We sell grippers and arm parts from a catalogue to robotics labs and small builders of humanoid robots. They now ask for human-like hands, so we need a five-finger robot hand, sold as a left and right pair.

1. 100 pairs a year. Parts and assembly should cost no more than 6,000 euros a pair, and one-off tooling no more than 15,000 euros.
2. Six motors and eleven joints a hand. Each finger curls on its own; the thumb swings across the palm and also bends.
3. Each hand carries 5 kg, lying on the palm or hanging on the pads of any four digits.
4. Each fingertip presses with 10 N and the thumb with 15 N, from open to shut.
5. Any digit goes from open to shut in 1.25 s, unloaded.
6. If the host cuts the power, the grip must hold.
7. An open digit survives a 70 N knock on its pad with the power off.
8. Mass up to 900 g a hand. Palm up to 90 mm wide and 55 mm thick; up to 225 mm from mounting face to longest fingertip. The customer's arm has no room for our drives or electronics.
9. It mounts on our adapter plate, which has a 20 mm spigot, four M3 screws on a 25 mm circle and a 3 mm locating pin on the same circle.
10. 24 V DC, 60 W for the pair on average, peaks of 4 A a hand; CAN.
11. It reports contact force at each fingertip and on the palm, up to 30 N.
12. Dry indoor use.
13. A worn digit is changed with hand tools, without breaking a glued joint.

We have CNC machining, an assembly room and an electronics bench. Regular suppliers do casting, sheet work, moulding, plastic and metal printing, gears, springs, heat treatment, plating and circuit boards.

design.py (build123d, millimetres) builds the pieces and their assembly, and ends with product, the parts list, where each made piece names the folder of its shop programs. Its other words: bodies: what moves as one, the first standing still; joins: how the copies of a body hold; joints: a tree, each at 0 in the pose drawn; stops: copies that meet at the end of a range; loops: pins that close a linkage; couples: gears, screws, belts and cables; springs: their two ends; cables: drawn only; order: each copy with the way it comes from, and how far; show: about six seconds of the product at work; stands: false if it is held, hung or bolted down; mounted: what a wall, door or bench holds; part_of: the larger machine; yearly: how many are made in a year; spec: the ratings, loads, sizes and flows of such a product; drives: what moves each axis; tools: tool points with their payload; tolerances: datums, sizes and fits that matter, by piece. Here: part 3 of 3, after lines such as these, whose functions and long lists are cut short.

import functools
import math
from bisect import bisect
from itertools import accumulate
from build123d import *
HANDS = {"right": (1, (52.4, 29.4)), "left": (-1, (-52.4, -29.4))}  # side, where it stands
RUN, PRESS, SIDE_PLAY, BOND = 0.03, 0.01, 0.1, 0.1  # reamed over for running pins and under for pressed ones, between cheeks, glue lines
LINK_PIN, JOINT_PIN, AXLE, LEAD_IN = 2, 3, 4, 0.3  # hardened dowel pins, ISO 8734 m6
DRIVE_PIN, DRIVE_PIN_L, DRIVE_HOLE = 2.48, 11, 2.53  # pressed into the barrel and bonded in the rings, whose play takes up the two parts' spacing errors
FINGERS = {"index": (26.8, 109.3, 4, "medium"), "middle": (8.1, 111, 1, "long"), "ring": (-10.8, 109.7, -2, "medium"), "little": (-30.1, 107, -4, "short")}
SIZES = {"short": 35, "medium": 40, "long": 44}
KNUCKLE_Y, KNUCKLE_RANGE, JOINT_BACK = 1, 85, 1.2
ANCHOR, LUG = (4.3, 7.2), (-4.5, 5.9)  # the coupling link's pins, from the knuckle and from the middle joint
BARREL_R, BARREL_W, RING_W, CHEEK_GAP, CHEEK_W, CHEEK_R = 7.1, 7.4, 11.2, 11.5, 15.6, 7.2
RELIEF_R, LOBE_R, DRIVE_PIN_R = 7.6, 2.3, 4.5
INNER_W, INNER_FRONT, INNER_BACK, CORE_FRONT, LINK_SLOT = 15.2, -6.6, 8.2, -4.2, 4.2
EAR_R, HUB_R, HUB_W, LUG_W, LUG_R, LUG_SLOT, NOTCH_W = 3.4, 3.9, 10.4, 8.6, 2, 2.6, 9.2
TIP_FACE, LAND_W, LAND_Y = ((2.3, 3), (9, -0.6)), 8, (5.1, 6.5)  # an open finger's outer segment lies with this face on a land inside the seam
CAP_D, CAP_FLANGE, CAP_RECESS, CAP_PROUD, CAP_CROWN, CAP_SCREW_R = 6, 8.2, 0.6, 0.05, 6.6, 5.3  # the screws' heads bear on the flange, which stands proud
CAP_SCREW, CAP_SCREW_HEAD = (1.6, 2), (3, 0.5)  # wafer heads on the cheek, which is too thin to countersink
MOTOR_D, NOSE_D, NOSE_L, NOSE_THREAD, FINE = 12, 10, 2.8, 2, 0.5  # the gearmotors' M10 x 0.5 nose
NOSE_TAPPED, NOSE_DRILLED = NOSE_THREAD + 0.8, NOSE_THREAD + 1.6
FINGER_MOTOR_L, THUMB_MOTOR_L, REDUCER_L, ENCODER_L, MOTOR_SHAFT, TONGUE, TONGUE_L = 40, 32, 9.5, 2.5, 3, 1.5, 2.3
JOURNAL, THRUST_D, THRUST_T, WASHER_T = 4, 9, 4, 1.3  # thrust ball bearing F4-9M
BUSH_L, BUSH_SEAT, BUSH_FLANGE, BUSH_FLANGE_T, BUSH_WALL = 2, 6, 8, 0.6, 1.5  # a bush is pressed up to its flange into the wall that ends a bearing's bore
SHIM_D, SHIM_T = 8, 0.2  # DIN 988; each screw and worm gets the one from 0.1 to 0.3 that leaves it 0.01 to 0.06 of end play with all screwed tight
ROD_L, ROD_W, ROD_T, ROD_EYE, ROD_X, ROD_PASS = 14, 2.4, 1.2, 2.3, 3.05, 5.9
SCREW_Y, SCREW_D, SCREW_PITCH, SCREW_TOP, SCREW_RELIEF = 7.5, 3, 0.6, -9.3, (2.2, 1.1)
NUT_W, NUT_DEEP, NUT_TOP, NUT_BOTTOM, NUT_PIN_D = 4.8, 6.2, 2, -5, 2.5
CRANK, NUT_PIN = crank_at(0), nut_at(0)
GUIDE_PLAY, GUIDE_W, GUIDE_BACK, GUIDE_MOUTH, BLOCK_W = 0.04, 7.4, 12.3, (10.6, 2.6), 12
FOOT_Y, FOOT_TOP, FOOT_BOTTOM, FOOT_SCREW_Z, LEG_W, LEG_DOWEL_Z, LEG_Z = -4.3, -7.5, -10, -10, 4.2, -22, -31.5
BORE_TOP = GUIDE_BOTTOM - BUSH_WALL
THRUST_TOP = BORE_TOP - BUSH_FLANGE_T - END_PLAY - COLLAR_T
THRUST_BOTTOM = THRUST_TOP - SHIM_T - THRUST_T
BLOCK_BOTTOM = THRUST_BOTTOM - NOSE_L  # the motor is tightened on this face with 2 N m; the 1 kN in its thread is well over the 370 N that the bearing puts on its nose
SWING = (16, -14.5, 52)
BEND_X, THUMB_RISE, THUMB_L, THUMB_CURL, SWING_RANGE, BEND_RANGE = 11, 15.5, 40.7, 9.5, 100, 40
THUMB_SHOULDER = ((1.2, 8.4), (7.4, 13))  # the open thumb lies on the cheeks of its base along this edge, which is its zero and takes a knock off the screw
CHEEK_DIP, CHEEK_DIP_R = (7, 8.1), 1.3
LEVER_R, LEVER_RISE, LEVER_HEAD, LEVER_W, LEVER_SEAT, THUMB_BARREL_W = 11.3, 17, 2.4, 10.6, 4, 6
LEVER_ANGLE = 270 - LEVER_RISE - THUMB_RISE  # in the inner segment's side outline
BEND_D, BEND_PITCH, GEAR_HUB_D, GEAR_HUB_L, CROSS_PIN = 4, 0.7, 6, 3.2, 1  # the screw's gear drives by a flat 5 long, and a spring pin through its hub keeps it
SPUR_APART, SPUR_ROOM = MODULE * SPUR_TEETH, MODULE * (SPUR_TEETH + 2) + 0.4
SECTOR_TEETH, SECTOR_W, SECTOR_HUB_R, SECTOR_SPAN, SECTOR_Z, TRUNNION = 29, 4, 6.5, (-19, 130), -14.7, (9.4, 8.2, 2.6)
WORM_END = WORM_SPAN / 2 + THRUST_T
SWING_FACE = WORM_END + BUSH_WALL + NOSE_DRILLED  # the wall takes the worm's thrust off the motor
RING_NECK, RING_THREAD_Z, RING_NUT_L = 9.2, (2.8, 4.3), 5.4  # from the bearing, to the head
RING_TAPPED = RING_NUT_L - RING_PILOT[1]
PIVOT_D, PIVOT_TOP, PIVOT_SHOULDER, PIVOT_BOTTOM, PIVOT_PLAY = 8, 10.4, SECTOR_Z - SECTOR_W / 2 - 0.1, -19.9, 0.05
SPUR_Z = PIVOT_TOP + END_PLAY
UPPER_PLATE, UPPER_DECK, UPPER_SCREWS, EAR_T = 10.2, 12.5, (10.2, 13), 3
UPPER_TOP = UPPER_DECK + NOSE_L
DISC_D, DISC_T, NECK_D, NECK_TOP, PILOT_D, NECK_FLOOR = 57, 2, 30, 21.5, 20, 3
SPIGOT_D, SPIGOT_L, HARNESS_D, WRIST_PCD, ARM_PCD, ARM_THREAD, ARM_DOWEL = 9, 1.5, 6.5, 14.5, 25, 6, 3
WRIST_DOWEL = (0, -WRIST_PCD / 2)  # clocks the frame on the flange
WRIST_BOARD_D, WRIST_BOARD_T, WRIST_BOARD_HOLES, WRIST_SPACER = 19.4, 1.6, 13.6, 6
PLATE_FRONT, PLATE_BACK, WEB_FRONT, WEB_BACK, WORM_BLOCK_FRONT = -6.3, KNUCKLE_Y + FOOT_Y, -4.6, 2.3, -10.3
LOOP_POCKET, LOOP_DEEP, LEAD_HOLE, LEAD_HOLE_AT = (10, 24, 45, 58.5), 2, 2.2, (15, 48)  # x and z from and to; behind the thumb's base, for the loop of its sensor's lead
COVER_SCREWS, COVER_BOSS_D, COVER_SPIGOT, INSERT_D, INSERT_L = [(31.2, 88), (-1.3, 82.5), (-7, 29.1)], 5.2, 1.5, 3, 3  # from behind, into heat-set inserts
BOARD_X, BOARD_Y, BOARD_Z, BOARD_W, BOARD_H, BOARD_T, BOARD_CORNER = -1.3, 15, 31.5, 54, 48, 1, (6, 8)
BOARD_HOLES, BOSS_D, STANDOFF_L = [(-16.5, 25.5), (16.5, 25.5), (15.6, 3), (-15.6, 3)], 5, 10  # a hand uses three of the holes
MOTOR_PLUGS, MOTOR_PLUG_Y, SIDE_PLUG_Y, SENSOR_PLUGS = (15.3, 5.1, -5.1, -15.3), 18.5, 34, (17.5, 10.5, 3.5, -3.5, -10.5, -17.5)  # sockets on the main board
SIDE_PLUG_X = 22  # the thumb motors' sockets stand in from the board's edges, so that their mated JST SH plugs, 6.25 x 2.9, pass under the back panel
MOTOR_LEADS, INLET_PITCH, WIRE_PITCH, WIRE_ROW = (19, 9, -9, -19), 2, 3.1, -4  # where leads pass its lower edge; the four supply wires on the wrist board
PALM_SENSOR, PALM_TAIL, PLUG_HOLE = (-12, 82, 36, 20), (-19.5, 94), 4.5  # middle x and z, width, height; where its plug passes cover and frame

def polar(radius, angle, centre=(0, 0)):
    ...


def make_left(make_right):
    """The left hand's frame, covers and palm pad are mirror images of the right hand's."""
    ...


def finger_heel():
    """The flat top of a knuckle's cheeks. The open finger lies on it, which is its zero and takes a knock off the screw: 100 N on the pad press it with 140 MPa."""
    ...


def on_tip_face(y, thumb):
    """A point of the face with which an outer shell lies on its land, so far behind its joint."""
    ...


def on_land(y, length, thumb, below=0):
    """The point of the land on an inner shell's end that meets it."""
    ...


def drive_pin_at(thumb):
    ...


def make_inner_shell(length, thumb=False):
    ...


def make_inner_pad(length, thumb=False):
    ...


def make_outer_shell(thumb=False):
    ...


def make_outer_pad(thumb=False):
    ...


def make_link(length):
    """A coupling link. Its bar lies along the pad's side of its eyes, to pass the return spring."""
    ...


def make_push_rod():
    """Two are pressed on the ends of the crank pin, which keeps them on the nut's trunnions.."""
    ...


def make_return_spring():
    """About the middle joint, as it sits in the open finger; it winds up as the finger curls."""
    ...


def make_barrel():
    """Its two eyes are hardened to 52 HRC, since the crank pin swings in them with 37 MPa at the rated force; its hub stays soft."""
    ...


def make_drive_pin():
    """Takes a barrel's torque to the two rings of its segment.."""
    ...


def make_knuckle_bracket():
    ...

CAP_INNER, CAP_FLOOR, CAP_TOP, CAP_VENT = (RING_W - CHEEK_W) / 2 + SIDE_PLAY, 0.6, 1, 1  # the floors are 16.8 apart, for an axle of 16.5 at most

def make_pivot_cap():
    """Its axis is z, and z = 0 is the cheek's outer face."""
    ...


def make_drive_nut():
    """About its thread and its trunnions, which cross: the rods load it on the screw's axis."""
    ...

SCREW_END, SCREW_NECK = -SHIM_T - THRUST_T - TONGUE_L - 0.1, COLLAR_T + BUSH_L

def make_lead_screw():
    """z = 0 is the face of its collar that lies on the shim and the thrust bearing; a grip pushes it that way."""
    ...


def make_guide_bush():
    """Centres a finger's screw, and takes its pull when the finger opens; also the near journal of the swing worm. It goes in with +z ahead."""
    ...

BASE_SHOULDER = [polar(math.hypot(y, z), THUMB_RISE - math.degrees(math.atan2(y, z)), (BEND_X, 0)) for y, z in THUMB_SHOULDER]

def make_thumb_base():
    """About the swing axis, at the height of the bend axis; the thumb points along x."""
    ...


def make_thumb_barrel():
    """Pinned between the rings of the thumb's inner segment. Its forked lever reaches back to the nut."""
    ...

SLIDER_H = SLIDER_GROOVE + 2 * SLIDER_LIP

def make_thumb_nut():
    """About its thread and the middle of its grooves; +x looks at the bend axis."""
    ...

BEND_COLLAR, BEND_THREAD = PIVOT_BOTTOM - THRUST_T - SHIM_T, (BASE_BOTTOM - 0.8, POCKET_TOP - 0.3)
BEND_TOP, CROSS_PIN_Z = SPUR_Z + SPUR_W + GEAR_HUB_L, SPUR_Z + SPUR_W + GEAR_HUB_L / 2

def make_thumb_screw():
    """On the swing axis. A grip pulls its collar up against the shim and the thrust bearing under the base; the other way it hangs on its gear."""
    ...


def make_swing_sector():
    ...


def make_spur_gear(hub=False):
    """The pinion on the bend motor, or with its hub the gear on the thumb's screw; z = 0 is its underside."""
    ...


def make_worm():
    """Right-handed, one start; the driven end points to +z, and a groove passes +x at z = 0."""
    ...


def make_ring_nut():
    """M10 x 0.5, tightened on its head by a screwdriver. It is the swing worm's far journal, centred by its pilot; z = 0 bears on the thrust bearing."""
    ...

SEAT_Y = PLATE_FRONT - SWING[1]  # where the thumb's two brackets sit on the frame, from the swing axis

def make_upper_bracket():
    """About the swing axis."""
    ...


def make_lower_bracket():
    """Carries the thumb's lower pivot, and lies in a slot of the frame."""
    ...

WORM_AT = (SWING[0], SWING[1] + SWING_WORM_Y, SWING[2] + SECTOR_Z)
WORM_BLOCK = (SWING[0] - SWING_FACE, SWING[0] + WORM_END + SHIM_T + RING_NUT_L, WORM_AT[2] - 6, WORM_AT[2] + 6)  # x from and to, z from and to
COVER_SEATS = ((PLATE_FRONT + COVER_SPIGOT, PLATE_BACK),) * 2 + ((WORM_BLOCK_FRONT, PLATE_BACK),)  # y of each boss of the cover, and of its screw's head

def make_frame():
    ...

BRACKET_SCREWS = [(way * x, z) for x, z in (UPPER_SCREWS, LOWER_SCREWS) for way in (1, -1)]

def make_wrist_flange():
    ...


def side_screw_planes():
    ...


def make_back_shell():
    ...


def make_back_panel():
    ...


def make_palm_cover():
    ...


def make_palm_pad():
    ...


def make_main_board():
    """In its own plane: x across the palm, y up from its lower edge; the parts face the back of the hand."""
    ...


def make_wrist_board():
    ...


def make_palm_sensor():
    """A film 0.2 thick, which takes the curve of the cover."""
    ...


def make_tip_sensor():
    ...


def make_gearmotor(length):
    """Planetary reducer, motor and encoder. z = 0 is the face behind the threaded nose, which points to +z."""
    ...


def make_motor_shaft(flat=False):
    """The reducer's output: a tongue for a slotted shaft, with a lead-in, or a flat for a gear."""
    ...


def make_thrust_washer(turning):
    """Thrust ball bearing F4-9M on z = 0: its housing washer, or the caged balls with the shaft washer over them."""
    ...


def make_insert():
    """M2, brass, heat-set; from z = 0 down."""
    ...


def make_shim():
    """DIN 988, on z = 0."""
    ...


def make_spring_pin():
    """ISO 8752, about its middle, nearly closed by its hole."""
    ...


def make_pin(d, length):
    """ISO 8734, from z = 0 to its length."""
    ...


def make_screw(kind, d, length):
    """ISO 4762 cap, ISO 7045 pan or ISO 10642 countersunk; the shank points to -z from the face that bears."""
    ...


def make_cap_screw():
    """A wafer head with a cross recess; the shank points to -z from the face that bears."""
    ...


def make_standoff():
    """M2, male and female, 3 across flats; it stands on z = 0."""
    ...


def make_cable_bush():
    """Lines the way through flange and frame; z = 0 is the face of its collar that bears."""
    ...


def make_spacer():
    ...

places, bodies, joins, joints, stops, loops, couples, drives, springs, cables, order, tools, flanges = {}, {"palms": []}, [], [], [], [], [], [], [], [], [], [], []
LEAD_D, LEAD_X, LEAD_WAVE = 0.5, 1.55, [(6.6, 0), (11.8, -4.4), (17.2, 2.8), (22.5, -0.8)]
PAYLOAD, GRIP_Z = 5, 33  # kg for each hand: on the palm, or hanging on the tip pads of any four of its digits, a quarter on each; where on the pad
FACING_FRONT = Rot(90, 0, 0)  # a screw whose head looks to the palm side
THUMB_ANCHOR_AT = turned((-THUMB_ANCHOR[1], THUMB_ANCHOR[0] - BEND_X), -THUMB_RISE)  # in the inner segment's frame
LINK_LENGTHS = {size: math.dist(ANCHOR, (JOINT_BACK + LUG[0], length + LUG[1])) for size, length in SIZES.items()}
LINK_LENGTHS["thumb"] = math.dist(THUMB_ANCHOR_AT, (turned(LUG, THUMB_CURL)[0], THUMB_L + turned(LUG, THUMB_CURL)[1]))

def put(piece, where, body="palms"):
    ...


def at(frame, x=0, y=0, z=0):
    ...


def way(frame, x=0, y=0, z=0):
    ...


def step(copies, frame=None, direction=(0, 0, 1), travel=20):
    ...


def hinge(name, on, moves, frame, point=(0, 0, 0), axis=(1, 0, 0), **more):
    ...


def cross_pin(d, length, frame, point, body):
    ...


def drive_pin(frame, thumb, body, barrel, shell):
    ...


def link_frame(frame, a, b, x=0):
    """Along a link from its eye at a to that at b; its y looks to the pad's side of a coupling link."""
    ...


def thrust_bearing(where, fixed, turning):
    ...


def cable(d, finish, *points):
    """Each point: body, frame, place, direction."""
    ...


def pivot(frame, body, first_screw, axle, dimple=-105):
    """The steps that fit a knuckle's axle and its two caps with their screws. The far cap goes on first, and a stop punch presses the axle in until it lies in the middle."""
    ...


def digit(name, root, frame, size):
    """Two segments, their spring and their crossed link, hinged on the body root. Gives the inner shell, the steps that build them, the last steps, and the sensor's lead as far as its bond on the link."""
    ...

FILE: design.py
def finger(label, name, side, hand, plug):
    """A finger on its knuckle bracket with its drive, built as one module; then screwed to the frame."""
    knuckle_x, knuckle_z, fan, size = FINGERS[name]
    frame = hand * Pos(knuckle_x, side * KNUCKLE_Y, knuckle_z) * Rot(0, fan, 0) * Rot(0, 0, 90 - 90 * side)
    who, spindle = f"{label} {name}", frame * Pos(0, SCREW_Y, 0)
    inner, rod_body, nut_body, screw_body = (f"{who} {k}" for k in ("inner", "rods", "nut", "screw"))
    shell, first, last, lead, link = digit(who, "palms", frame, size)
    bracket, barrel, nut = put("Knuckle bracket", frame), put("Knuckle barrel", frame, inner), put("Drive nut", frame * Pos(0, *NUT_PIN), nut_body)
    rods, crank_pin = [put("Push rod", link_frame(frame, CRANK, NUT_PIN, x), rod_body) for x in (-ROD_X, ROD_X)], cross_pin(LINK_PIN, 8, frame, CRANK, rod_body)
    key, axle, anchor_pin = drive_pin(frame, False, inner, barrel, shell), cross_pin(AXLE, 16, frame, (0, 0), inner), cross_pin(LINK_PIN, 16, frame, ANCHOR, "palms")
    bush, screw = put("Guide bush", spindle * Pos(0, 0, BORE_TOP - BUSH_FLANGE_T)), put("Lead screw", spindle * Pos(0, 0, THRUST_TOP), screw_body)
    shim, washers = put("Shim ring", spindle * Pos(0, 0, THRUST_TOP - SHIM_T), screw_body), thrust_bearing(spindle * Pos(0, 0, THRUST_BOTTOM), "palms", screw_body)
    motor = [put("Finger gearmotor", spindle * Pos(0, 0, BLOCK_BOTTOM)), put("Finger gearmotor shaft", spindle * Pos(0, 0, BLOCK_BOTTOM), screw_body)]
    front = PLATE_FRONT - KNUCKLE_Y
    dowel = put("Pin 2 x 6", frame * Pos(0, front + 6, LEG_DOWEL_Z) * FACING_FRONT)
    fixings = [put("Countersunk screw M2 x 6, thread lock", frame * Pos(0, front, FOOT_SCREW_Z) * FACING_FRONT), put("Socket screw M1.6 x 5, thread lock", frame * Pos(0, front + 1.5, LEG_Z) * FACING_FRONT)]
    joins.extend([a, b, "press"] for a, b in ((crank_pin, rods[0]), (crank_pin, rods[1]), (axle, barrel), (axle, shell), (anchor_pin, bracket), (dowel, bracket), (bush, bracket)))
    stops.append({"joint": f"{who} knuckle", "at": 0, "between": [shell, bracket]})
    hinge(f"{who} crank pin", inner, rod_body, frame, (0, *CRANK))
    joints.append({"name": f"{who} nut travel", "type": "slide", "on": "palms", "moves": nut_body, "at": at(frame, 0, *NUT_PIN), "axis": way(frame, z=1)})
    hinge(f"{who} lead screw", "palms", screw_body, spindle, (0, 0, THRUST_TOP), (0, 0, 1))
    loops.append({"between": [rod_body, nut_body], "at": at(frame, 0, *NUT_PIN), "axis": way(frame, 1)})
    couples.append({"follows": f"{who} lead screw", "drive": f"{who} nut travel", "ratio": -360 / SCREW_PITCH, "between": [screw, nut]})
    # The screw gives 185 N over a stroke of 13.5, on an arm of 7.2 open, 10 half shut and 7.5 shut; the torques are the least of the stroke, after the pins' friction.
    # At the rated current the tip pad presses with 9.5 N open, 11 N at 5 degrees and 18 N half shut; the finger shuts in 1.1 s
    drives.append({"joint": f"{who} knuckle", "by": motor, "rated": 1.25, "peak": 2.5, "speed": 75})
    crank = {"group": f"{who} crank", "steps": [step(rods[0]), *(step(copy, frame, (1, 0, 0), 12) for copy in (crank_pin, nut, barrel, rods[1]))]}
    segments = {"group": f"{who} segments", "steps": [*first, crank, step(f"@{who} crank", frame, (0, 0, -1), 25), step(key, frame, (1, 0, 0))]}
    module = {"group": who, "steps": [step(bracket), step(dowel, frame, (0, -1, 0), 8), step(bush, frame, (0, 0, -1), 12), segments, step(f"@{who} segments", frame, (0, 0, 1), 40), step(anchor_pin, frame, (1, 0, 0)),
                                      *pivot(frame, "palms", 90, axle), step(screw, frame, (0, 0, -1), 30), *(step(copies, frame, (0, 0, -1), 10) for copies in (shim, washers, motor)), *last]}
    on_palm = lambda place, heading: ("palms", hand, (place[0], side * place[1], place[2]), (heading[0], side * heading[1], heading[2]))
    socket, top, face, x = BOARD_X + SENSOR_PLUGS[(0, 2, 3, 5)[plug]], BOARD_Z + BOARD_H, BOARD_Y + BOARD_T, BOARD_X + MOTOR_LEADS[plug]
    inward = -side * math.copysign(1, knuckle_x)
    on_link = [(*link, (back, -0.8, 0.4), (-1, 0, 0)) for back in (8, 6)]  # bonded, on its back edge where it enters the barrel's slot
    bow = [(*link, (2.4, -2.6, 2.2 * inward), (-0.3, -0.5, inward)), ("palms", frame, (4.8 * inward, 12.7, -8), (-inward, 0.1, -0.8)), ("palms", frame, (0, 13, -11.5), (0, 0, -1))]  # free, behind the cheek and clear of the rods
    cable(LEAD_D, "black plastic", *lead, *on_link, *bow, ("palms", frame, (3.2 * inward, 12.7, -15.5), (0.6 * inward, 0.2, -1)),  # bonded on the back of the nut's guide
          on_palm((socket, face + 0.2, top + 3), (0, 0.2, -1)), on_palm((socket, face + 0.3, top - 2), (0, 0, -1)))
    cable(0.6, "black plastic", ("palms", spindle, (0, 0, BLOCK_BOTTOM - FINGER_MOTOR_L), (0, 0, -1)), on_palm((x, BOARD_Y - 1.5, BOARD_Z - 1.6), (0, 1, 0)), on_palm((x, face + 1.6, BOARD_Z + 2.5), (0, 0, 1)), on_palm((x, face + 1.6, BOARD_Z + 8), (0, 0, 1)),
          on_palm((BOARD_X + MOTOR_PLUGS[plug], face + 0.4, BOARD_Z + MOTOR_PLUG_Y - 2), (0, 0, 1)))
    return [module, step(f"@{who}", frame, (0, 1, 0), 40), step(fixings, frame, (0, -1, 0), 25)]


def swing_drive(who, where, palm_frame, sector):
    """The worm between its two thrust bearings, with a bush at the motor's end and the ring nut at the other: the steps that fit it to the frame."""
    body, over = f"{who} swing worm", Rot(180, 0, 0)
    far_end = where * Pos(0, 0, -WORM_END - SHIM_T)
    worm, bush, nut = put("Swing worm", where, body), put("Guide bush", where * Pos(0, 0, WORM_END + BUSH_WALL + BUSH_FLANGE_T) * over), put("Ring nut, thread lock", far_end * over)
    near, far, shim = thrust_bearing(where * Pos(0, 0, WORM_END) * over, "palms", body), thrust_bearing(far_end, "palms", body), put("Shim ring", far_end * Pos(0, 0, THRUST_T), body)
    motor = [put("Swing gearmotor", where * Pos(0, 0, SWING_FACE) * over), put("Swing gearmotor shaft", where * Pos(0, 0, SWING_FACE) * over, body)]
    joins.append([bush, palm_frame, "press"])
    hinge(body, "palms", body, where, axis=(0, 0, 1))
    couples.append({"follows": body, "drive": f"{who} swing", "ratio": SECTOR_TEETH, "between": [worm, sector]})
    drives.append({"joint": f"{who} swing", "by": motor, "rated": 1.0, "peak": 1.35, "speed": 130})
    return [step(bush, where, (0, 0, 1), 10), step(motor, where, (0, 0, 1), 20), *(step(copies, where, (0, 0, -1), 30) for copies in (near, worm, shim, far, nut))]


def thumb(label, side, hand, palm_frame):
    """The thumb with its base, bend drive and two brackets, and the swing drive in the frame."""
    who = f"{label} thumb"
    base_body, inner, nut_body, screw_body, pinion_body = (f"{who} {k}" for k in ("base", "inner", "nut", "screw", "pinion"))
    axis = hand * Pos(SWING[0], side * SWING[1], SWING[2])
    fixed = axis * Rot(0, 0, 90 - 90 * side)  # its +y looks at the frame
    frame = axis * Plane((BEND_X, 0, 0), x_dir=(0, -1, 0), z_dir=(math.cos(math.radians(THUMB_RISE)), 0, math.sin(math.radians(THUMB_RISE)))).location
    hinge(f"{who} swing", "palms", base_body, axis, axis=(0, 0, -side), range=[0, SWING_RANGE])
    shell, first, last, lead, link = digit(who, base_body, frame, "thumb")
    base, barrel, head = put("Thumb base", axis, base_body), put("Thumb barrel", frame, inner), polar(LEVER_R, 180 - LEVER_RISE, (BEND_X, 0))
    key, axle, anchor_pin = drive_pin(frame, True, inner, barrel, shell), cross_pin(AXLE, 16, frame, (0, 0), inner), cross_pin(LINK_PIN, 16, frame, THUMB_ANCHOR_AT, base_body)
    sector = put("Swing sector", axis * Pos(0, 0, SECTOR_Z) * Rot(90 - 90 * side, 0, 0) * Rot(0, 0, 90), base_body)
    upper, lower, meshed = put("Thumb motor bracket", fixed), put("Thumb foot bracket", fixed), Rot(0, 0, 90)
    nut, screw = put("Thumb nut", axis * Pos(0, 0, head[1]), nut_body), put("Thumb lead screw", fixed * meshed, screw_body)
    shim, washers = put("Shim ring", axis * Pos(0, 0, BEND_COLLAR), screw_body), thrust_bearing(axis * Pos(0, 0, PIVOT_BOTTOM) * Rot(180, 0, 0), base_body, screw_body)
    spur, pinion = put("Bend gear", fixed * Pos(0, 0, SPUR_Z) * meshed, screw_body), put("Bend pinion", fixed * Pos(0, SPUR_APART, SPUR_Z) * meshed, pinion_body)
    keeper = put("Spring pin 1 x 6", fixed * Pos(0, 0, CROSS_PIN_Z) * FACING_FRONT, screw_body)
    motor_at = fixed * Pos(0, SPUR_APART, UPPER_TOP) * meshed * Rot(180, 0, 0)
    motor = [put("Bend gearmotor", motor_at), put("Bend gearmotor shaft", motor_at, pinion_body)]
    screws = [put("Socket screw M2 x 6, thread lock", fixed * Pos(x, SEAT_Y - EAR_T, z) * FACING_FRONT) for x, z in BRACKET_SCREWS]
    joins.extend([[axle, barrel, "press"], [axle, shell, "press"], [anchor_pin, base, "press"], [keeper, spur, "press"], [keeper, screw, "press"], [sector, base, "glue"], [pinion, motor[1], "glue"]])
    stops.append({"joint": f"{who} bend", "at": 0, "between": [shell, base]})
    joints.append({"name": f"{who} nut travel", "type": "slide", "on": base_body, "moves": nut_body, "at": at(axis, z=head[1]), "axis": way(axis, z=1)})
    loops.append({"between": [nut_body, inner], "type": "slot", "at": at(axis, head[0], 0, head[1]), "axis": way(frame, 1), "along": way(axis, 1)})
    # The screw lies on the swing axis and keeps still with its motor, so a full swing moves the nut by 0.2 and adds a degree of bend, which the controller takes out
    hinge(f"{who} lead screw", "palms", screw_body, axis, axis=(0, 0, 1))
    hinge(f"{who} pinion", "palms", pinion_body, fixed, (0, SPUR_APART, SPUR_Z), (0, 0, 1))
    couples.extend([{"follows": f"{who} lead screw", "drive": f"{who} nut travel", "ratio": -360 / BEND_PITCH, "between": [screw, nut]}, {"follows": f"{who} pinion", "drive": f"{who} lead screw", "ratio": -1, "between": [pinion, spur]}])
    # The screw gives 260 N on an arm of 10.4 to 11.3; the torques are the least of the stroke, after the friction of heads and pins
    drives.append({"joint": f"{who} bend", "by": motor, "rated": 2.4, "peak": 3.3, "speed": 38})
    level_worm = hand * Plane((WORM_AT[0], side * WORM_AT[1], WORM_AT[2]), x_dir=(0, -side, 0), z_dir=(-1, 0, 0)).location
    segments = {"group": f"{who} segments", "steps": [*first, step(barrel, frame, (0, *polar(1, LEVER_ANGLE)), 25), step(key, frame, (1, 0, 0)), step(nut, axis, (-1, 0, 0), 10)]}
    top_set = {"group": f"{who} head", "steps": [step(upper), step(motor, axis, (0, 0, 1), 12), step(pinion, axis, (0, 0, -1), 8)]}
    spindle = {"group": f"{who} spindle", "steps": [step(screw), step(shim, axis, (0, 0, 1), 45), step(washers, axis, (0, 0, 1), 45)]}
    module = {"group": who, "steps": [step(base), segments, step(f"@{who} segments", axis, (1, 0, 0), 35), step(anchor_pin, frame, (1, 0, 0)), *pivot(frame, base_body, 90 - THUMB_RISE, axle), *last,
                                      step(sector, axis, (0, 0, -1), 12), step(lower, axis, (0, 0, -1), 10), top_set, step(f"@{who} head", axis, (0, 0, 1), 12), step(spur, fixed, (0, -1, 0), 15),
                                      spindle, step(f"@{who} spindle", axis, (0, 0, -1), 45), step(keeper, fixed, (0, -1, 0), 10)]}
    on_palm = lambda place, heading: ("palms", hand, (place[0], side * place[1], place[2]), (heading[0], side * heading[1], heading[2]))
    top, edge, face, motor_end = BOARD_Z + BOARD_H, BOARD_Z + SIDE_PLUG_Y, BOARD_Y + BOARD_T, SWING[2] + UPPER_TOP + THUMB_MOTOR_L
    on_base = lambda place, heading: (base_body, axis, (place[0], side * place[1], place[2]), (heading[0], side * heading[1], heading[2]))
    over_barrel = [(inner, frame, (LEAD_X, -1.5, 13), (0, -0.8, -0.6)), (inner, frame, (0, -6.4, 5), (0, -0.5, -0.8))]  # free; bending only shortens this way
    along_base = [on_base((CHEEK_DIP[0] + 0.3, 6.3, 7.3), (0, 1, 0)), on_base((4.9, 8.8, 7.1), (-1, 0, 0)), on_base((-1.5, 8.7, 6.6), (-1, 0, -0.1)),
                  on_base((-4.4, 8, 4.8), (-0.4, 0, -1))]  # bonded, from the dip in the cheek to the rear corner
    (hole_x, hole_z), floor = LEAD_HOLE_AT, WEB_FRONT + LOOP_DEEP - 0.3
    cable(LEAD_D, "black plastic", *lead, *over_barrel, *along_base, on_palm((hole_x + 7, floor, hole_z + 3), (1, 0, -0.5)),  # free, in a bight in the frame's pocket
          on_palm((hole_x + 8.3, floor, hole_z + 1), (0, 0, -1)), on_palm((hole_x + 6, floor, hole_z - 1.3), (-1, 0, 0)), on_palm((hole_x + 1.6, floor, hole_z), (-1, 0, 0)), on_palm((hole_x - 0.4, floor + 2, hole_z), (0, 1, 0)),  # bonded on its floor, and bedded in silicone in the hole
          on_palm((hole_x, 7, hole_z + 1), (0, 1, 0.2)), on_palm((17.9, 13.8, 56), (0, 0.1, 1)), on_palm((15.8, 13.8, 70), (0, 0, 1)),
          on_palm((15.2, 14.4, top + 3), (0, 0, 1)), on_palm((13.6, 16, top + 12), (-1, 0.6, 0)), on_palm((BOARD_X + SENSOR_PLUGS[1], face + 0.3, top - 2), (0, 0, -1)))
    cable(0.6, "black plastic", on_palm((SWING[0], SWING[1] + SPUR_APART + 5.1, motor_end - 1.3), (0, 1, 0)), on_palm((16.6, 10, motor_end - 3), (0, 1, -0.4)), on_palm((24, 15.2, 87), (1, 0, -0.8)), on_palm((30.3, 15.4, 73), (0, 0, -1)),
          on_palm((BOARD_X + SIDE_PLUG_X + 2, face + 0.4, edge), (-1, 0, 0)))
    cable(0.6, "black plastic", on_palm((WORM_BLOCK[0] - THUMB_MOTOR_L, *WORM_AT[1:]), (-1, 0, 0)), on_palm((-32.5, -2, 43), (-0.2, 0.3, 1)), on_palm((-34.5, 8, 55), (0, 1, 1)), on_palm((-32.5, 15, 62.5), (0.5, 0.7, 1)),
          on_palm((BOARD_X - SIDE_PLUG_X - 2, face + 0.4, edge), (1, 0, 0)))
    return [*swing_drive(who, level_worm, palm_frame, sector), module, step(f"@{who}", fixed, (0, -1, 0), 40), step(screws, fixed, (0, -1, 0), 25)]


def build_hand(label):
    side, stand = HANDS[label]
    hand, title = Pos(*stand), label.title()
    palm = lambda x, y, z: (x, side * y, z)
    on_palm = lambda place, heading: ("palms", hand, palm(*place), palm(*heading))
    front, back = (0, -side, 0), (0, side, 0)
    frame = put(f"{title} frame", hand)
    digits = thumb(label, side, hand, frame)
    for plug, name in enumerate(FINGERS):
        digits += finger(label, name, side, hand, plug)
    wrist, floor = hand * Rot(0, 0, 90 - 90 * side), NECK_TOP - NECK_FLOOR
    flange, dowel = put("Wrist flange", wrist), put("Pin 2 x 6", wrist * Pos(*WRIST_DOWEL, floor))
    flanges.append(flange)
    upside, bush = Rot(180, 0, 0), put("Cable bush", hand * Pos(0, 0, floor))
    wrist_screws = [put("Socket screw M2.5 x 8, thread lock", hand * Pos(*polar(WRIST_PCD / 2, 45 + 90 * k), floor) * upside) for k in range(4)]
    spots = [hand * Pos(x, 0, floor - WRIST_SPACER) for x in (WRIST_BOARD_HOLES / 2, -WRIST_BOARD_HOLES / 2)]
    spacers, wrist_board = [put("Spacer", spot) for spot in spots], put("Wrist board", hand * Pos(0, 0, floor - WRIST_SPACER) * Rot(0, 0, 90 + 90 * side) * upside)
    spacer_screws = [put("Pan screw M2 x 10", spot * Pos(0, 0, -WRIST_BOARD_T) * upside) for spot in spots]
    board_at = hand * Plane(palm(BOARD_X, BOARD_Y, BOARD_Z), x_dir=(-side, 0, 0), z_dir=back).location
    board = put("Main board", board_at)
    standoffs = [put("Standoff", board_at * Pos(-side * x, y, -STANDOFF_L)) for x, y in BOARD_HOLES[:3]]
    board_screws = [put("Pan screw M2 x 4", board_at * Pos(-side * x, y, BOARD_T)) for x, y in BOARD_HOLES[:3]]
    cover, pad, film, shell, panel = (put(f"{title} {piece}", hand) for piece in ("palm cover", "palm pad", "palm force sensor", "back shell", "back panel"))
    headed = lambda plane: hand * Plane(palm(*plane.origin), z_dir=-Vector(palm(*plane.z_dir))).location
    inserts = [put("Insert M2", headed(Plane((x, y, z), z_dir=(0, -1, 0)))) for (x, z), (y, _) in zip(COVER_SCREWS, COVER_SEATS)]
    cover_screws = [put(f"Pan screw M2 x {round(y - seat + INSERT_L - 0.5)}", headed(Plane((x, y, z), z_dir=(0, -1, 0)))) for (x, z), (seat, y) in zip(COVER_SCREWS, COVER_SEATS)]
    side_screws = [put("Side screw", headed(plane)) for plane in side_screw_planes()]
    joins.extend([[film, cover, "glue"], [pad, cover, "glue"], [panel, shell, "glue"], [bush, flange, "glue"], [dowel, flange, "press"], *([insert, cover, "press"] for insert in inserts)])
    foot = {"group": f"{label} wrist", "steps": [step(flange), step(dowel, hand, (0, 0, 1), 8)]}
    skin = {"group": f"{label} palm skin", "steps": [step(cover), step(inserts, hand, back, 8), step(film, hand, front), step(pad, hand, front, 30)]}
    steps = [step(frame), step(standoffs, hand, back), *digits, foot, step(f"@{label} wrist", hand, (0, 0, -1), 15), step(wrist_screws, hand, (0, 0, -1), 30), step(bush, hand, (0, 0, -1), 30),
             step(spacers, hand, (0, 0, -1), 25), step(wrist_board, hand, (0, 0, -1), 25), step(spacer_screws, hand, (0, 0, -1), 25), skin, step(f"@{label} palm skin", hand, front, 40), step(cover_screws, hand, back, 30),
             step(board, hand, back), step(board_screws, hand, back), step(shell, hand, back, 40), step(side_screws[0], hand, (1, 0, 0), 12), step(side_screws[1], hand, (-1, 0, 0), 12), step(panel, hand, back, 25)]
    order.extend([{"group": f"{label} hand", "steps": steps}, step(f"@{label} hand", hand, (0, 0, 1), 250)])
    top, face, (tail_x, tail_z) = BOARD_Z + BOARD_H, BOARD_Y + BOARD_T, PALM_TAIL
    cable(0.5, "amber plastic", on_palm((tail_x, -7.8, tail_z - 2), (0, 0.6, 1)), on_palm((tail_x, -3, tail_z), (0, 1, 0)), on_palm((tail_x, 10, tail_z), (0, 1, 0)), on_palm((-16, 15.6, top + 8), (0.5, 0.3, -1)),
          on_palm((BOARD_X + SENSOR_PLUGS[4], face + 0.3, top - 2), (0, 0, -1)))
    for k, colour in enumerate(("red", "black", "yellow", "green")):  # 24 V, ground, CAN high and low
        start, x, spread = (side * (1.5 - k) * pitch for pitch in (WIRE_PITCH, 1.3, INLET_PITCH))
        cable(1.1, f"{colour} plastic", on_palm((start, WIRE_ROW, floor - WRIST_SPACER), (0, 0, 1)), on_palm((x, 0, floor - 1), (0, 0, 1)), on_palm((x, 0, 25.6), (0, 0, 1)), on_palm((x, 3.7, 29.3), (0, 1, 0)),
              on_palm((BOARD_X + spread, 13.4, 29.3), (0, 1, 0)), on_palm((BOARD_X + spread, face + 1, 33), (0, 0, 1)), on_palm((BOARD_X + spread, face + 0.6, 36), (0, 0, 1)))
    tools.append({"on": pad, "at": at(hand, *palm(0, -12, 85)), "payload_kg": PAYLOAD})


for label in HANDS:
    build_hand(label)

ALUMINIUM, STAINLESS, SHEET_STEEL, GEAR_STEEL, CASE_STEEL = "aluminium 6061-T6", "stainless steel 303", "stainless steel 304", "alloy steel 42CrMo4", "case-hardening steel 16MnCr5"
BRONZE, SPRING_STEEL, HARD_STAINLESS, RUBBER = "phosphor bronze", "spring steel", "stainless steel 420", "rubber NBR"
SATIN, STEEL, GREY, PAD_GREY, PALM_GREY = "#cfcbca aluminium", "stainless steel", "#9a99a0 paint", "#7b7a83 rubber", "#5e5d65 rubber"
thread = lambda male, d, pitch, start, end: {"male": male, "d": d, "pitch": pitch, "from": list(start), "to": list(end)}
made = lambda folder, material, finish, **more: {"folder": folder, "material": material, "finish": finish, **more}
pieces = {
    "Wrist flange": made("wrist_flange", STAINLESS, "polished stainless steel"),
    "Knuckle bracket": made("knuckle_bracket", STAINLESS, STEEL, threads=[thread(False, NOSE_D, FINE, (0, SCREW_Y, BLOCK_BOTTOM), (0, SCREW_Y, BLOCK_BOTTOM + NOSE_TAPPED))]),
    "Knuckle barrel": made("knuckle_barrel", HARD_STAINLESS, STEEL),
    "Drive pin": made("drive_pin", GEAR_STEEL, "steel"),
    "Pivot cap": made("pivot_cap", BRONZE, "nickel"),
    "Lead screw": made("lead_screw", GEAR_STEEL, "steel", threads=[thread(True, SCREW_D, SCREW_PITCH, (0, 0, SCREW_NECK + SCREW_RELIEF[1]), (0, 0, SCREW_TOP - THRUST_TOP))]),
    "Guide bush": made("guide_bush", BRONZE, "bronze"),
    "Drive nut": made("drive_nut", BRONZE, "bronze", threads=[thread(False, SCREW_D, SCREW_PITCH, (0, 0, NUT_BOTTOM), (0, 0, NUT_TOP))]),
    "Push rod": made("push_rod", SHEET_STEEL, STEEL),
    "Return spring": made("return_spring", SPRING_STEEL, "blackened steel", flexible=True),
    **{f"Coupling link {size}": made(f"link_{size}", BRONZE, "nickel") for size in LINK_LENGTHS},
    **{f"Finger inner shell {size}": made(f"inner_shell_{size}", ALUMINIUM, SATIN) for size in SIZES},
    **{f"Finger inner pad {size}": made(f"inner_pad_{size}", RUBBER, PAD_GREY) for size in SIZES},
    "Finger outer shell": made("outer_shell", ALUMINIUM, SATIN),
    "Finger tip pad": made("tip_pad", RUBBER, PAD_GREY),
    "Thumb inner shell": made("thumb_inner_shell", ALUMINIUM, SATIN),
    "Thumb inner pad": made("thumb_inner_pad", RUBBER, PAD_GREY),
    "Thumb outer shell": made("thumb_outer_shell", ALUMINIUM, SATIN),
    "Thumb tip pad": made("thumb_tip_pad", RUBBER, PAD_GREY),
    "Thumb base": made("thumb_base", STAINLESS, STEEL),
    "Thumb barrel": made("thumb_barrel", GEAR_STEEL, "nickel"),
    "Thumb nut": made("thumb_nut", GEAR_STEEL, "steel", threads=[thread(False, BEND_D, BEND_PITCH, (0, 0, -SLIDER_H / 2), (0, 0, SLIDER_H / 2))]),
    "Thumb lead screw": made("thumb_lead_screw", BRONZE, "bronze", threads=[thread(True, BEND_D, BEND_PITCH, *((0, 0, z) for z in BEND_THREAD))]),
    "Bend gear": made("bend_gear", GEAR_STEEL, "steel"),
    "Bend pinion": made("bend_pinion", GEAR_STEEL, "steel"),
    "Swing sector": made("swing_sector", BRONZE, "bronze"),
    "Swing worm": made("swing_worm", CASE_STEEL, "steel"),
    "Ring nut, thread lock": made("ring_nut", BRONZE, "bronze", threads=[thread(True, NOSE_D, FINE, *((0, 0, z) for z in RING_THREAD_Z))]),
    "Thumb motor bracket": made("thumb_motor_bracket", BRONZE, "nickel"),
    "Thumb foot bracket": made("thumb_foot_bracket", BRONZE, "bronze"),
    "Main board": made("main_board", "FR4", "green"),
    "Wrist board": made("wrist_board", "FR4", "green"),
    "Tip force sensor": {"bought": "film force sensor 16 x 6, 30 N, self-adhesive, with a stranded twin lead and crimped contacts", "material": "polyimide", "finish": "amber plastic", "grams": 0.04},
    "Cap screw, thread lock": {"bought": "wafer head screw M1.6 x 2, head 3 x 0.5, cross recess", "material": "steel", "finish": "blackened steel", "grams": 0.05,
                               "threads": [thread(True, CAP_SCREW[0], 0.35, (0, 0, 0), (0, 0, -CAP_SCREW[1]))]},
    "Side screw": {"bought": "ISO10642 M2x5", "finish": "blackened steel"},
    "Countersunk screw M2 x 6, thread lock": {"bought": "ISO10642 M2x6", "finish": "blackened steel"},
    "Insert M2": {"bought": "INSERT M2x3"},
    "Shim ring": {"bought": "shim ring 4 x 8 x 0.2, steel, DIN 988", "material": "steel", "finish": "steel", "grams": 0.06},
    "Spring pin 1 x 6": {"bought": "slotted spring pin ISO 8752 1 x 6, heavy duty", "material": SPRING_STEEL, "finish": "blackened steel", "grams": 0.02, "flexible": True},
    "Socket screw M1.6 x 5, thread lock": {"bought": "ISO4762 M1.6x5"},
    "Socket screw M2 x 6, thread lock": {"bought": "ISO4762 M2x6"},
    "Socket screw M2.5 x 8, thread lock": {"bought": "ISO4762 M2.5x8"},
    "Pan screw M2 x 4": {"bought": "ISO7045 M2x4"},
    "Standoff": {"bought": "hex standoff M2 x 10, male and female", "material": "brass C360", "finish": "brass", "grams": 0.6, "threads": [thread(True, 2, 0.4, (0, 0, 0), (0, 0, -3)), thread(False, 2, 0.4, (0, 0, STANDOFF_L), (0, 0, STANDOFF_L - 5))]},
    "Pan screw M2 x 10": {"bought": "ISO7045 M2x10"},
    "Cable bush": {"bought": "nylon cable bush 5.6 x 6.4 x 8.5 with collar", "material": "PA6", "finish": "white plastic", "grams": 0.09},
    "Spacer": {"bought": "spacer sleeve 2.2 x 3.8 x 6", "material": "PA6", "finish": "white plastic", "grams": 0.05},
    **{f"Pin {d} x {length}": {"bought": f"hardened dowel pin ISO 8734, {d} m6 x {length}", "material": "bearing steel 100Cr6", "finish": "steel", "grams": round(0.0061 * d * d * length, 2)}
       for d, length in ((2, 6), (2, 8), (2, 16), (3, 14), (4, 16))},
}
for label in HANDS:
    title = label.title()
    pieces.update({
        f"{title} frame": made(f"{label}_frame", STAINLESS, STEEL, threads=[thread(False, NOSE_D, FINE, *((x, HANDS[label][0] * WORM_AT[1], WORM_AT[2]) for x in (start, start + deep)))
                                                                               for start, deep in ((WORM_BLOCK[1], -RING_TAPPED), (WORM_BLOCK[0], NOSE_TAPPED))]),
        f"{title} back shell": made(f"{label}_back_shell", "PA12", GREY),
        f"{title} back panel": made(f"{label}_back_panel", ALUMINIUM, "#c4c0c1 aluminium"),
        f"{title} palm cover": made(f"{label}_palm_cover", "PA12", GREY),
        f"{title} palm pad": made(f"{label}_palm_pad", RUBBER, PALM_GREY),
        f"{title} palm force sensor": {"bought": "film force sensor 36 x 20, 30 N, self-adhesive, with flat tail and plug", "material": "polyimide", "finish": "amber plastic", "grams": 0.4}})
# Fingers: a can of 28 that gives 4 mN m lastingly at 0.34 A, and loses 2 W then. Thumb: a can of 20 that gives 2 mN m lastingly, and 4 for a quarter of the time.
FINGER_RATING, THUMB_RATING = "16:1, 1190 rpm unloaded, 0.052 N m", "30:1, 630 rpm unloaded, 0.097 N m at 25% duty"
TONGUE_SHAFT, D_SHAFT = "3 mm shaft with a 1.5 mm tongue, ending 2.6 from the face", "3 mm D-shaft, 2.5 over its flat, ending 4.9 from the face"
for use, length, rating, shaft, grams in (("Finger", FINGER_MOTOR_L, FINGER_RATING, TONGUE_SHAFT, 26), ("Swing", THUMB_MOTOR_L, THUMB_RATING, TONGUE_SHAFT, 21), ("Bend", THUMB_MOTOR_L, THUMB_RATING, D_SHAFT, 21)):
    unit = {"bought": f"coreless planetary gear motor 12 x {length}, 24 V, {rating}, magnetic encoder, M10 x 0.5 nose, {shaft}", "material": "steel", "finish": "steel"}
    pieces[f"{use} gearmotor"] = {**unit, "grams": grams, "threads": [thread(True, NOSE_D, FINE, (0, 0, 0), (0, 0, NOSE_THREAD))]}
    pieces[f"{use} gearmotor shaft"] = {**unit, "grams": 0.4}
for washer, grams in (("housing", 0.5), ("shaft", 0.8)):  # static rating 640 N: an open finger's stops keep all load off it; it takes 38 N on the pad at 5 degrees, 52 N at 20 and 62 N half shut
    pieces[f"Thrust bearing {washer} washer"] = {"bought": "thrust ball bearing F4-9M, 4 x 9 x 4", "material": "bearing steel 100Cr6", "finish": "steel", "grams": grams}

# A drive pin's hole lies within 0.01 of its place from the axle in each of the two parts, and has 0.025 a side to spare in the rings.
# The joint pin has no cap to keep it, so its seat is held to H6: with the m6 pin it is 0.006 to 0.018 tight.
# Rings, cap seats and spigots are so held that a knuckle keeps 0.1 to 0.3 of side play. Of the barrels only the eyes and heads are hardened, and their hubs stay soft.
placed = lambda band, *point: {"at": list(point), "place": band}
held = lambda datums, *features: {"general": "ISO 2768-mK", "datums": [list(point) for point in datums], "features": list(features)}
midway = lambda a, b: [(u + v) / 2 for u, v in zip(a, b)]
CAP_SEAT_R, CAP_SEAT = (CAP_D + 2 * LEAD_IN + CAP_FLANGE) / 4, CHEEK_W / 2 - CAP_RECESS
LAND_MIDDLE, SHOULDER_SIDE, (SHOULDER_X, SHOULDER_Z) = sum(LAND_Y) / 2, CAP_SEAT - 0.5, midway(*BASE_SHOULDER)
tolerances = {"Pivot cap": held([(CAP_SEAT_R, 0, -CAP_RECESS), (0, 0, -1)], placed(0.02, (AXLE + CAP_D) / 4, 0, CAP_INNER), placed(0.05, AXLE / 3, 0, CAP_FLOOR)),
              "Knuckle bracket": held([(CAP_SEAT, 0, CAP_SEAT_R), (CAP_SEAT - 1, 0, 0)], placed(0.03, -CAP_SEAT, 0, CAP_SEAT_R), *(placed(0.05, way * CHEEK_GAP / 2, 0, -CAP_SCREW_R) for way in (1, -1)),
                                      placed(0.02, SHOULDER_SIDE, *midway(*finger_heel())), placed(0.03, 0, SCREW_Y + BLOCK_W / 2 - 0.4, BLOCK_BOTTOM)),
              "Thumb base": held([(BEND_X, CAP_SEAT, CAP_SEAT_R), (BEND_X, CAP_SEAT - 1, 0)], placed(0.03, BEND_X, -CAP_SEAT, CAP_SEAT_R), *(placed(0.05, BEND_X, way * CHEEK_GAP / 2, CAP_SCREW_R) for way in (1, -1)),
                                 placed(0.02, SHOULDER_X, SHOULDER_SIDE, SHOULDER_Z))}
for piece, is_thumb in (("Finger outer shell", False), ("Thumb outer shell", True)):
    tolerances[piece] = held([(HUB_W / 2, HUB_R - 1, 0), (HUB_W / 2 - 1, 0, 0), (LUG_W / 2 - 1, *LUG)], placed(0.02, 0, *on_tip_face(LAND_MIDDLE, is_thumb)))
for piece, width, is_thumb in (("Knuckle barrel", BARREL_W, False), ("Thumb barrel", THUMB_BARREL_W, True)):
    tolerances[piece] = held([(width / 2, 0, DRIVE_PIN_R), (width / 2 - 1, 0, 0)], {"at": [0, *drive_pin_at(is_thumb)], "d": DRIVE_PIN - PRESS, "size": "H6", "position": 0.02})
for piece, length, is_thumb in (*((f"Finger inner shell {size}", length, False) for size, length in SIZES.items()), ("Thumb inner shell", THUMB_L, True)):
    faces = [placed(0.02, SHOULDER_SIDE, *midway(*(THUMB_SHOULDER if is_thumb else finger_heel()))), placed(0.02, 0, *on_land(LAND_MIDDLE, length, is_thumb))]
    tolerances[piece] = held([(RING_W / 2, 0, DRIVE_PIN_R), (RING_W / 2 - 1, 0, 0)], {"at": [INNER_W / 2 - 1.5, 0 if is_thumb else JOINT_BACK, length], "d": JOINT_PIN - PRESS, "size": "H6"},
                             {"at": [RING_W / 2 - 1, *drive_pin_at(is_thumb)], "d": DRIVE_HOLE, "size": "H7", "position": 0.02}, placed(0.03, -RING_W / 2, 0, DRIVE_PIN_R), *faces)


def grips(seconds, **hands):
    """For each hand: thumb swing, thumb bend, and the knuckles from index to little finger."""
    axes = ["thumb swing", "thumb bend", *(f"{name} knuckle" for name in FINGERS)]
    return {"move": {f"{label} {axis}": angle for label in HANDS for axis, angle in zip(axes, hands[label])}, "seconds": seconds}


if __name__ == "__main__":
    wrist_flange = make_wrist_flange()
    knuckle_bracket = make_knuckle_bracket()
    knuckle_barrel = make_barrel()
    barrel_pin = make_drive_pin()
    pivot_cap = make_pivot_cap()
    lead_screw = make_lead_screw()
    drive_nut = make_drive_nut()
    push_rod = make_push_rod()
    guide_bush = make_guide_bush()
    return_spring = make_return_spring()
    coupling_link_short = make_link(LINK_LENGTHS["short"])
    coupling_link_medium = make_link(LINK_LENGTHS["medium"])
    coupling_link_long = make_link(LINK_LENGTHS["long"])
    coupling_link_thumb = make_link(LINK_LENGTHS["thumb"])
    finger_inner_shell_short = make_inner_shell(SIZES["short"])
    finger_inner_pad_short = make_inner_pad(SIZES["short"])
    finger_inner_shell_medium = make_inner_shell(SIZES["medium"])
    finger_inner_pad_medium = make_inner_pad(SIZES["medium"])
    finger_inner_shell_long = make_inner_shell(SIZES["long"])
    finger_inner_pad_long = make_inner_pad(SIZES["long"])
    finger_outer_shell = make_outer_shell()
    finger_tip_pad = make_outer_pad()
    thumb_inner_shell = make_inner_shell(THUMB_L, thumb=True)
    thumb_inner_pad = make_inner_pad(THUMB_L, thumb=True)
    thumb_outer_shell = make_outer_shell(thumb=True)
    thumb_tip_pad = make_outer_pad(thumb=True)
    thumb_base = make_thumb_base()
    thumb_barrel = make_thumb_barrel()
    thumb_nut = make_thumb_nut()
    thumb_lead_screw = make_thumb_screw()
    swing_sector = make_swing_sector()
    swing_worm = make_worm()
    bend_gear = make_spur_gear(hub=True)
    bend_pinion = make_spur_gear()
    ring_nut = make_ring_nut()
    thumb_motor_bracket = make_upper_bracket()
    thumb_foot_bracket = make_lower_bracket()
    main_board = make_main_board()
    wrist_board = make_wrist_board()
    right_frame = make_frame()
    right_back_shell = make_back_shell()
    right_back_panel = make_back_panel()
    right_palm_cover = make_palm_cover()
    right_palm_pad = make_palm_pad()
    right_palm_force_sensor = make_palm_sensor()
    left_frame = make_left(make_frame)
    left_back_shell = make_left(make_back_shell)
    left_back_panel = make_left(make_back_panel)
    left_palm_cover = make_left(make_palm_cover)
    left_palm_pad = make_left(make_palm_pad)
    left_palm_force_sensor = make_left(make_palm_sensor)
    tip_force_sensor = make_tip_sensor()
    finger_gearmotor = make_gearmotor(FINGER_MOTOR_L)
    swing_gearmotor = make_gearmotor(THUMB_MOTOR_L)
    bend_gearmotor = make_gearmotor(THUMB_MOTOR_L)
    finger_gearmotor_shaft = make_motor_shaft()
    swing_gearmotor_shaft = make_motor_shaft()
    bend_gearmotor_shaft = make_motor_shaft(flat=True)
    thrust_housing_washer = make_thrust_washer(turning=False)
    thrust_shaft_washer = make_thrust_washer(turning=True)
    insert = make_insert()
    shim_ring = make_shim()
    spring_pin = make_spring_pin()
    cap_screw = make_cap_screw()
    spacer = make_spacer()
    cable_bush = make_cable_bush()
    standoff = make_standoff()
    side_screw = make_screw("ISO10642", 2, 5)
    countersunk_screw_m2x6 = make_screw("ISO10642", 2, 6)
    socket_screw_m1_6x5 = make_screw("ISO4762", 1.6, 5)
    socket_screw_m2x6 = make_screw("ISO4762", 2, 6)
    socket_screw_m2_5x8 = make_screw("ISO4762", 2.5, 8)
    pan_screw_m2x4 = make_screw("ISO7045", 2, 4)
    pan_screw_m2x10 = make_screw("ISO7045", 2, 10)
    pin_2x6 = make_pin(2, 6)
    pin_2x8 = make_pin(2, 8)
    pin_2x16 = make_pin(2, 16)
    pin_3x14 = make_pin(3, 14)
    pin_4x16 = make_pin(4, 16)
    assembly = Compound(children=[
        *[place * wrist_flange for place in places["Wrist flange"]],  # Wrist flange
        *[place * knuckle_bracket for place in places["Knuckle bracket"]],  # Knuckle bracket
        *[place * knuckle_barrel for place in places["Knuckle barrel"]],  # Knuckle barrel
        *[place * barrel_pin for place in places["Drive pin"]],  # Drive pin
        *[place * pivot_cap for place in places["Pivot cap"]],  # Pivot cap
        *[place * lead_screw for place in places["Lead screw"]],  # Lead screw
        *[place * drive_nut for place in places["Drive nut"]],  # Drive nut
        *[place * push_rod for place in places["Push rod"]],  # Push rod
        *[place * guide_bush for place in places["Guide bush"]],  # Guide bush
        *[place * return_spring for place in places["Return spring"]],  # Return spring
        *[place * coupling_link_short for place in places["Coupling link short"]],  # Coupling link short
        *[place * coupling_link_medium for place in places["Coupling link medium"]],  # Coupling link medium
        *[place * coupling_link_long for place in places["Coupling link long"]],  # Coupling link long
        *[place * coupling_link_thumb for place in places["Coupling link thumb"]],  # Coupling link thumb
        *[place * finger_inner_shell_short for place in places["Finger inner shell short"]],  # Finger inner shell short
        *[place * finger_inner_pad_short for place in places["Finger inner pad short"]],  # Finger inner pad short
        *[place * finger_inner_shell_medium for place in places["Finger inner shell medium"]],  # Finger inner shell medium
        *[place * finger_inner_pad_medium for place in places["Finger inner pad medium"]],  # Finger inner pad medium
        *[place * finger_inner_shell_long for place in places["Finger inner shell long"]],  # Finger inner shell long
        *[place * finger_inner_pad_long for place in places["Finger inner pad long"]],  # Finger inner pad long
        *[place * finger_outer_shell for place in places["Finger outer shell"]],  # Finger outer shell
        *[place * finger_tip_pad for place in places["Finger tip pad"]],  # Finger tip pad
        *[place * thumb_inner_shell for place in places["Thumb inner shell"]],  # Thumb inner shell
        *[place * thumb_inner_pad for place in places["Thumb inner pad"]],  # Thumb inner pad
        *[place * thumb_outer_shell for place in places["Thumb outer shell"]],  # Thumb outer shell
        *[place * thumb_tip_pad for place in places["Thumb tip pad"]],  # Thumb tip pad
        *[place * thumb_base for place in places["Thumb base"]],  # Thumb base
        *[place * thumb_barrel for place in places["Thumb barrel"]],  # Thumb barrel
        *[place * thumb_nut for place in places["Thumb nut"]],  # Thumb nut
        *[place * thumb_lead_screw for place in places["Thumb lead screw"]],  # Thumb lead screw
        *[place * swing_sector for place in places["Swing sector"]],  # Swing sector
        *[place * swing_worm for place in places["Swing worm"]],  # Swing worm
        *[place * bend_gear for place in places["Bend gear"]],  # Bend gear
        *[place * bend_pinion for place in places["Bend pinion"]],  # Bend pinion
        *[place * ring_nut for place in places["Ring nut, thread lock"]],  # Ring nut, thread lock
        *[place * thumb_motor_bracket for place in places["Thumb motor bracket"]],  # Thumb motor bracket
        *[place * thumb_foot_bracket for place in places["Thumb foot bracket"]],  # Thumb foot bracket
        *[place * main_board for place in places["Main board"]],  # Main board
        *[place * wrist_board for place in places["Wrist board"]],  # Wrist board
        *[place * right_frame for place in places["Right frame"]],  # Right frame
        *[place * right_back_shell for place in places["Right back shell"]],  # Right back shell
        *[place * right_back_panel for place in places["Right back panel"]],  # Right back panel
        *[place * right_palm_cover for place in places["Right palm cover"]],  # Right palm cover
        *[place * right_palm_pad for place in places["Right palm pad"]],  # Right palm pad
        *[place * right_palm_force_sensor for place in places["Right palm force sensor"]],  # Right palm force sensor
        *[place * left_frame for place in places["Left frame"]],  # Left frame
        *[place * left_back_shell for place in places["Left back shell"]],  # Left back shell
        *[place * left_back_panel for place in places["Left back panel"]],  # Left back panel
        *[place * left_palm_cover for place in places["Left palm cover"]],  # Left palm cover
        *[place * left_palm_pad for place in places["Left palm pad"]],  # Left palm pad
        *[place * left_palm_force_sensor for place in places["Left palm force sensor"]],  # Left palm force sensor
        *[place * tip_force_sensor for place in places["Tip force sensor"]],  # Tip force sensor
        *[place * finger_gearmotor for place in places["Finger gearmotor"]],  # Finger gearmotor
        *[place * swing_gearmotor for place in places["Swing gearmotor"]],  # Swing gearmotor
        *[place * bend_gearmotor for place in places["Bend gearmotor"]],  # Bend gearmotor
        *[place * finger_gearmotor_shaft for place in places["Finger gearmotor shaft"]],  # Finger gearmotor shaft
        *[place * swing_gearmotor_shaft for place in places["Swing gearmotor shaft"]],  # Swing gearmotor shaft
        *[place * bend_gearmotor_shaft for place in places["Bend gearmotor shaft"]],  # Bend gearmotor shaft
        *[place * thrust_housing_washer for place in places["Thrust bearing housing washer"]],  # Thrust bearing housing washer
        *[place * thrust_shaft_washer for place in places["Thrust bearing shaft washer"]],  # Thrust bearing shaft washer
        *[place * insert for place in places["Insert M2"]],  # Insert M2
        *[place * shim_ring for place in places["Shim ring"]],  # Shim ring
        *[place * spring_pin for place in places["Spring pin 1 x 6"]],  # Spring pin 1 x 6
        *[place * cap_screw for place in places["Cap screw, thread lock"]],  # Cap screw, thread lock
        *[place * spacer for place in places["Spacer"]],  # Spacer
        *[place * cable_bush for place in places["Cable bush"]],  # Cable bush
        *[place * standoff for place in places["Standoff"]],  # Standoff
        *[place * side_screw for place in places["Side screw"]],  # Side screw
        *[place * countersunk_screw_m2x6 for place in places["Countersunk screw M2 x 6, thread lock"]],  # Countersunk screw M2 x 6, thread lock
        *[place * socket_screw_m1_6x5 for place in places["Socket screw M1.6 x 5, thread lock"]],  # Socket screw M1.6 x 5, thread lock
        *[place * socket_screw_m2x6 for place in places["Socket screw M2 x 6, thread lock"]],  # Socket screw M2 x 6, thread lock
        *[place * socket_screw_m2_5x8 for place in places["Socket screw M2.5 x 8, thread lock"]],  # Socket screw M2.5 x 8, thread lock
        *[place * pan_screw_m2x4 for place in places["Pan screw M2 x 4"]],  # Pan screw M2 x 4
        *[place * pan_screw_m2x10 for place in places["Pan screw M2 x 10"]],  # Pan screw M2 x 10
        *[place * pin_2x6 for place in places["Pin 2 x 6"]],  # Pin 2 x 6
        *[place * pin_2x8 for place in places["Pin 2 x 8"]],  # Pin 2 x 8
        *[place * pin_2x16 for place in places["Pin 2 x 16"]],  # Pin 2 x 16
        *[place * pin_3x14 for place in places["Pin 3 x 14"]],  # Pin 3 x 14
        *[place * pin_4x16 for place in places["Pin 4 x 16"]],  # Pin 4 x 16
    ])

product = {
    "name": "Dexterous five-finger robot hands, left and right",
    "yearly": 100,
    "pieces": pieces,
    "bodies": bodies,
    "joins": joins,
    "joints": joints,
    "stops": stops,
    "loops": loops,
    "couples": couples,
    "springs": springs,
    "drives": drives,
    "tools": tools,
    "tolerances": tolerances,
    # Supply of each hand: 24 V, 2 A at work and 4 A at most, and CAN from the host, whose stop circuit cuts the 24 V; in at J1 of the wrist board, and by four wires to J1 of the main board.
    # 24 V rail, behind a 5 A fuse and a TVS diode, which also blows the fuse if the supply is reversed: six H-bridges U4 to U9 feed the six motors through J2 to J7, limited to 0.73 A (fingers) and 0.47 A (thumb).
    # The controller lowers these limits by its DAC, reads each motor's current through U11, and keeps every winding within its duty by that and by the thermistor over the motors.
    # 3.3 V rail, 0.15 A from converter U1: controller U2, CAN transceiver U3, the six motor encoders (in the motors' six-wire leads) and the six force sensors (twin leads to J8 to J13, read through U10).
    # There are no brakes and no fans: the lead screws and the worm lock themselves, so a grip is held with no current, and the six motors lose 2.5 W on average.
    # When the 24 V falls, the controller stores the six counts in the 50 ms that its capacitors last, and goes on from them afterwards.
    # Each axis finds its first zero at a low current: a finger and the bend on their stops, the swing 5 degrees past open, where the pivot cap meets the frame.
    # Each tip sensor's lead is free between its bonds. Over a middle joint 35 are laid and a fist takes 31.5; over a knuckle 38 and 34; from the thumb's base to the frame 13.6, and the swing takes 12.4 at most.
    "cables": cables,
    # The tip sensors' leads and the supply wires get their plug housings once they are threaded; the palm sensor's plug passes as it is
    "order": order,
    "show": [grips(0.8, right=(80, 0, 0, 0, 0, 0), left=(14, 22, 0, 0, 55, 60)),
             grips(0.6, right=(80, 20, 42, 0, 0, 0), left=(14, 30, 0, 0, 65, 75)),
             grips(0.6, right=(80, 0, 0, 0, 0, 0), left=(75, 30, 0, 0, 65, 75)),
             grips(0.6, right=(30, 0, 25, 25, 15, 10), left=(14, 30, 0, 0, 30, 40)),
             grips(0.9, right=(20, 15, 76, 76, 76, 76), left=(14, 30, 0, 0, 0, 0)),
             grips(1.05, right=(0, 0, 0, 0, 0, 0), left=(12, 5, 10, 20, 40, 50)),
             grips(0.9, right=(0, 0, 0, 0, 0, 0), left=(12, 12, 76, 76, 76, 76)),
             grips(1.05, right=(0, 0, 0, 0, 0, 0), left=(0, 0, 0, 0, 0, 0))],
    "stands": False,
    "mounted": flanges,
    "part_of": "humanoid robot",
    "spec": {"grams": 800 * len(HANDS), "volts": 24, "watts": 60},
}
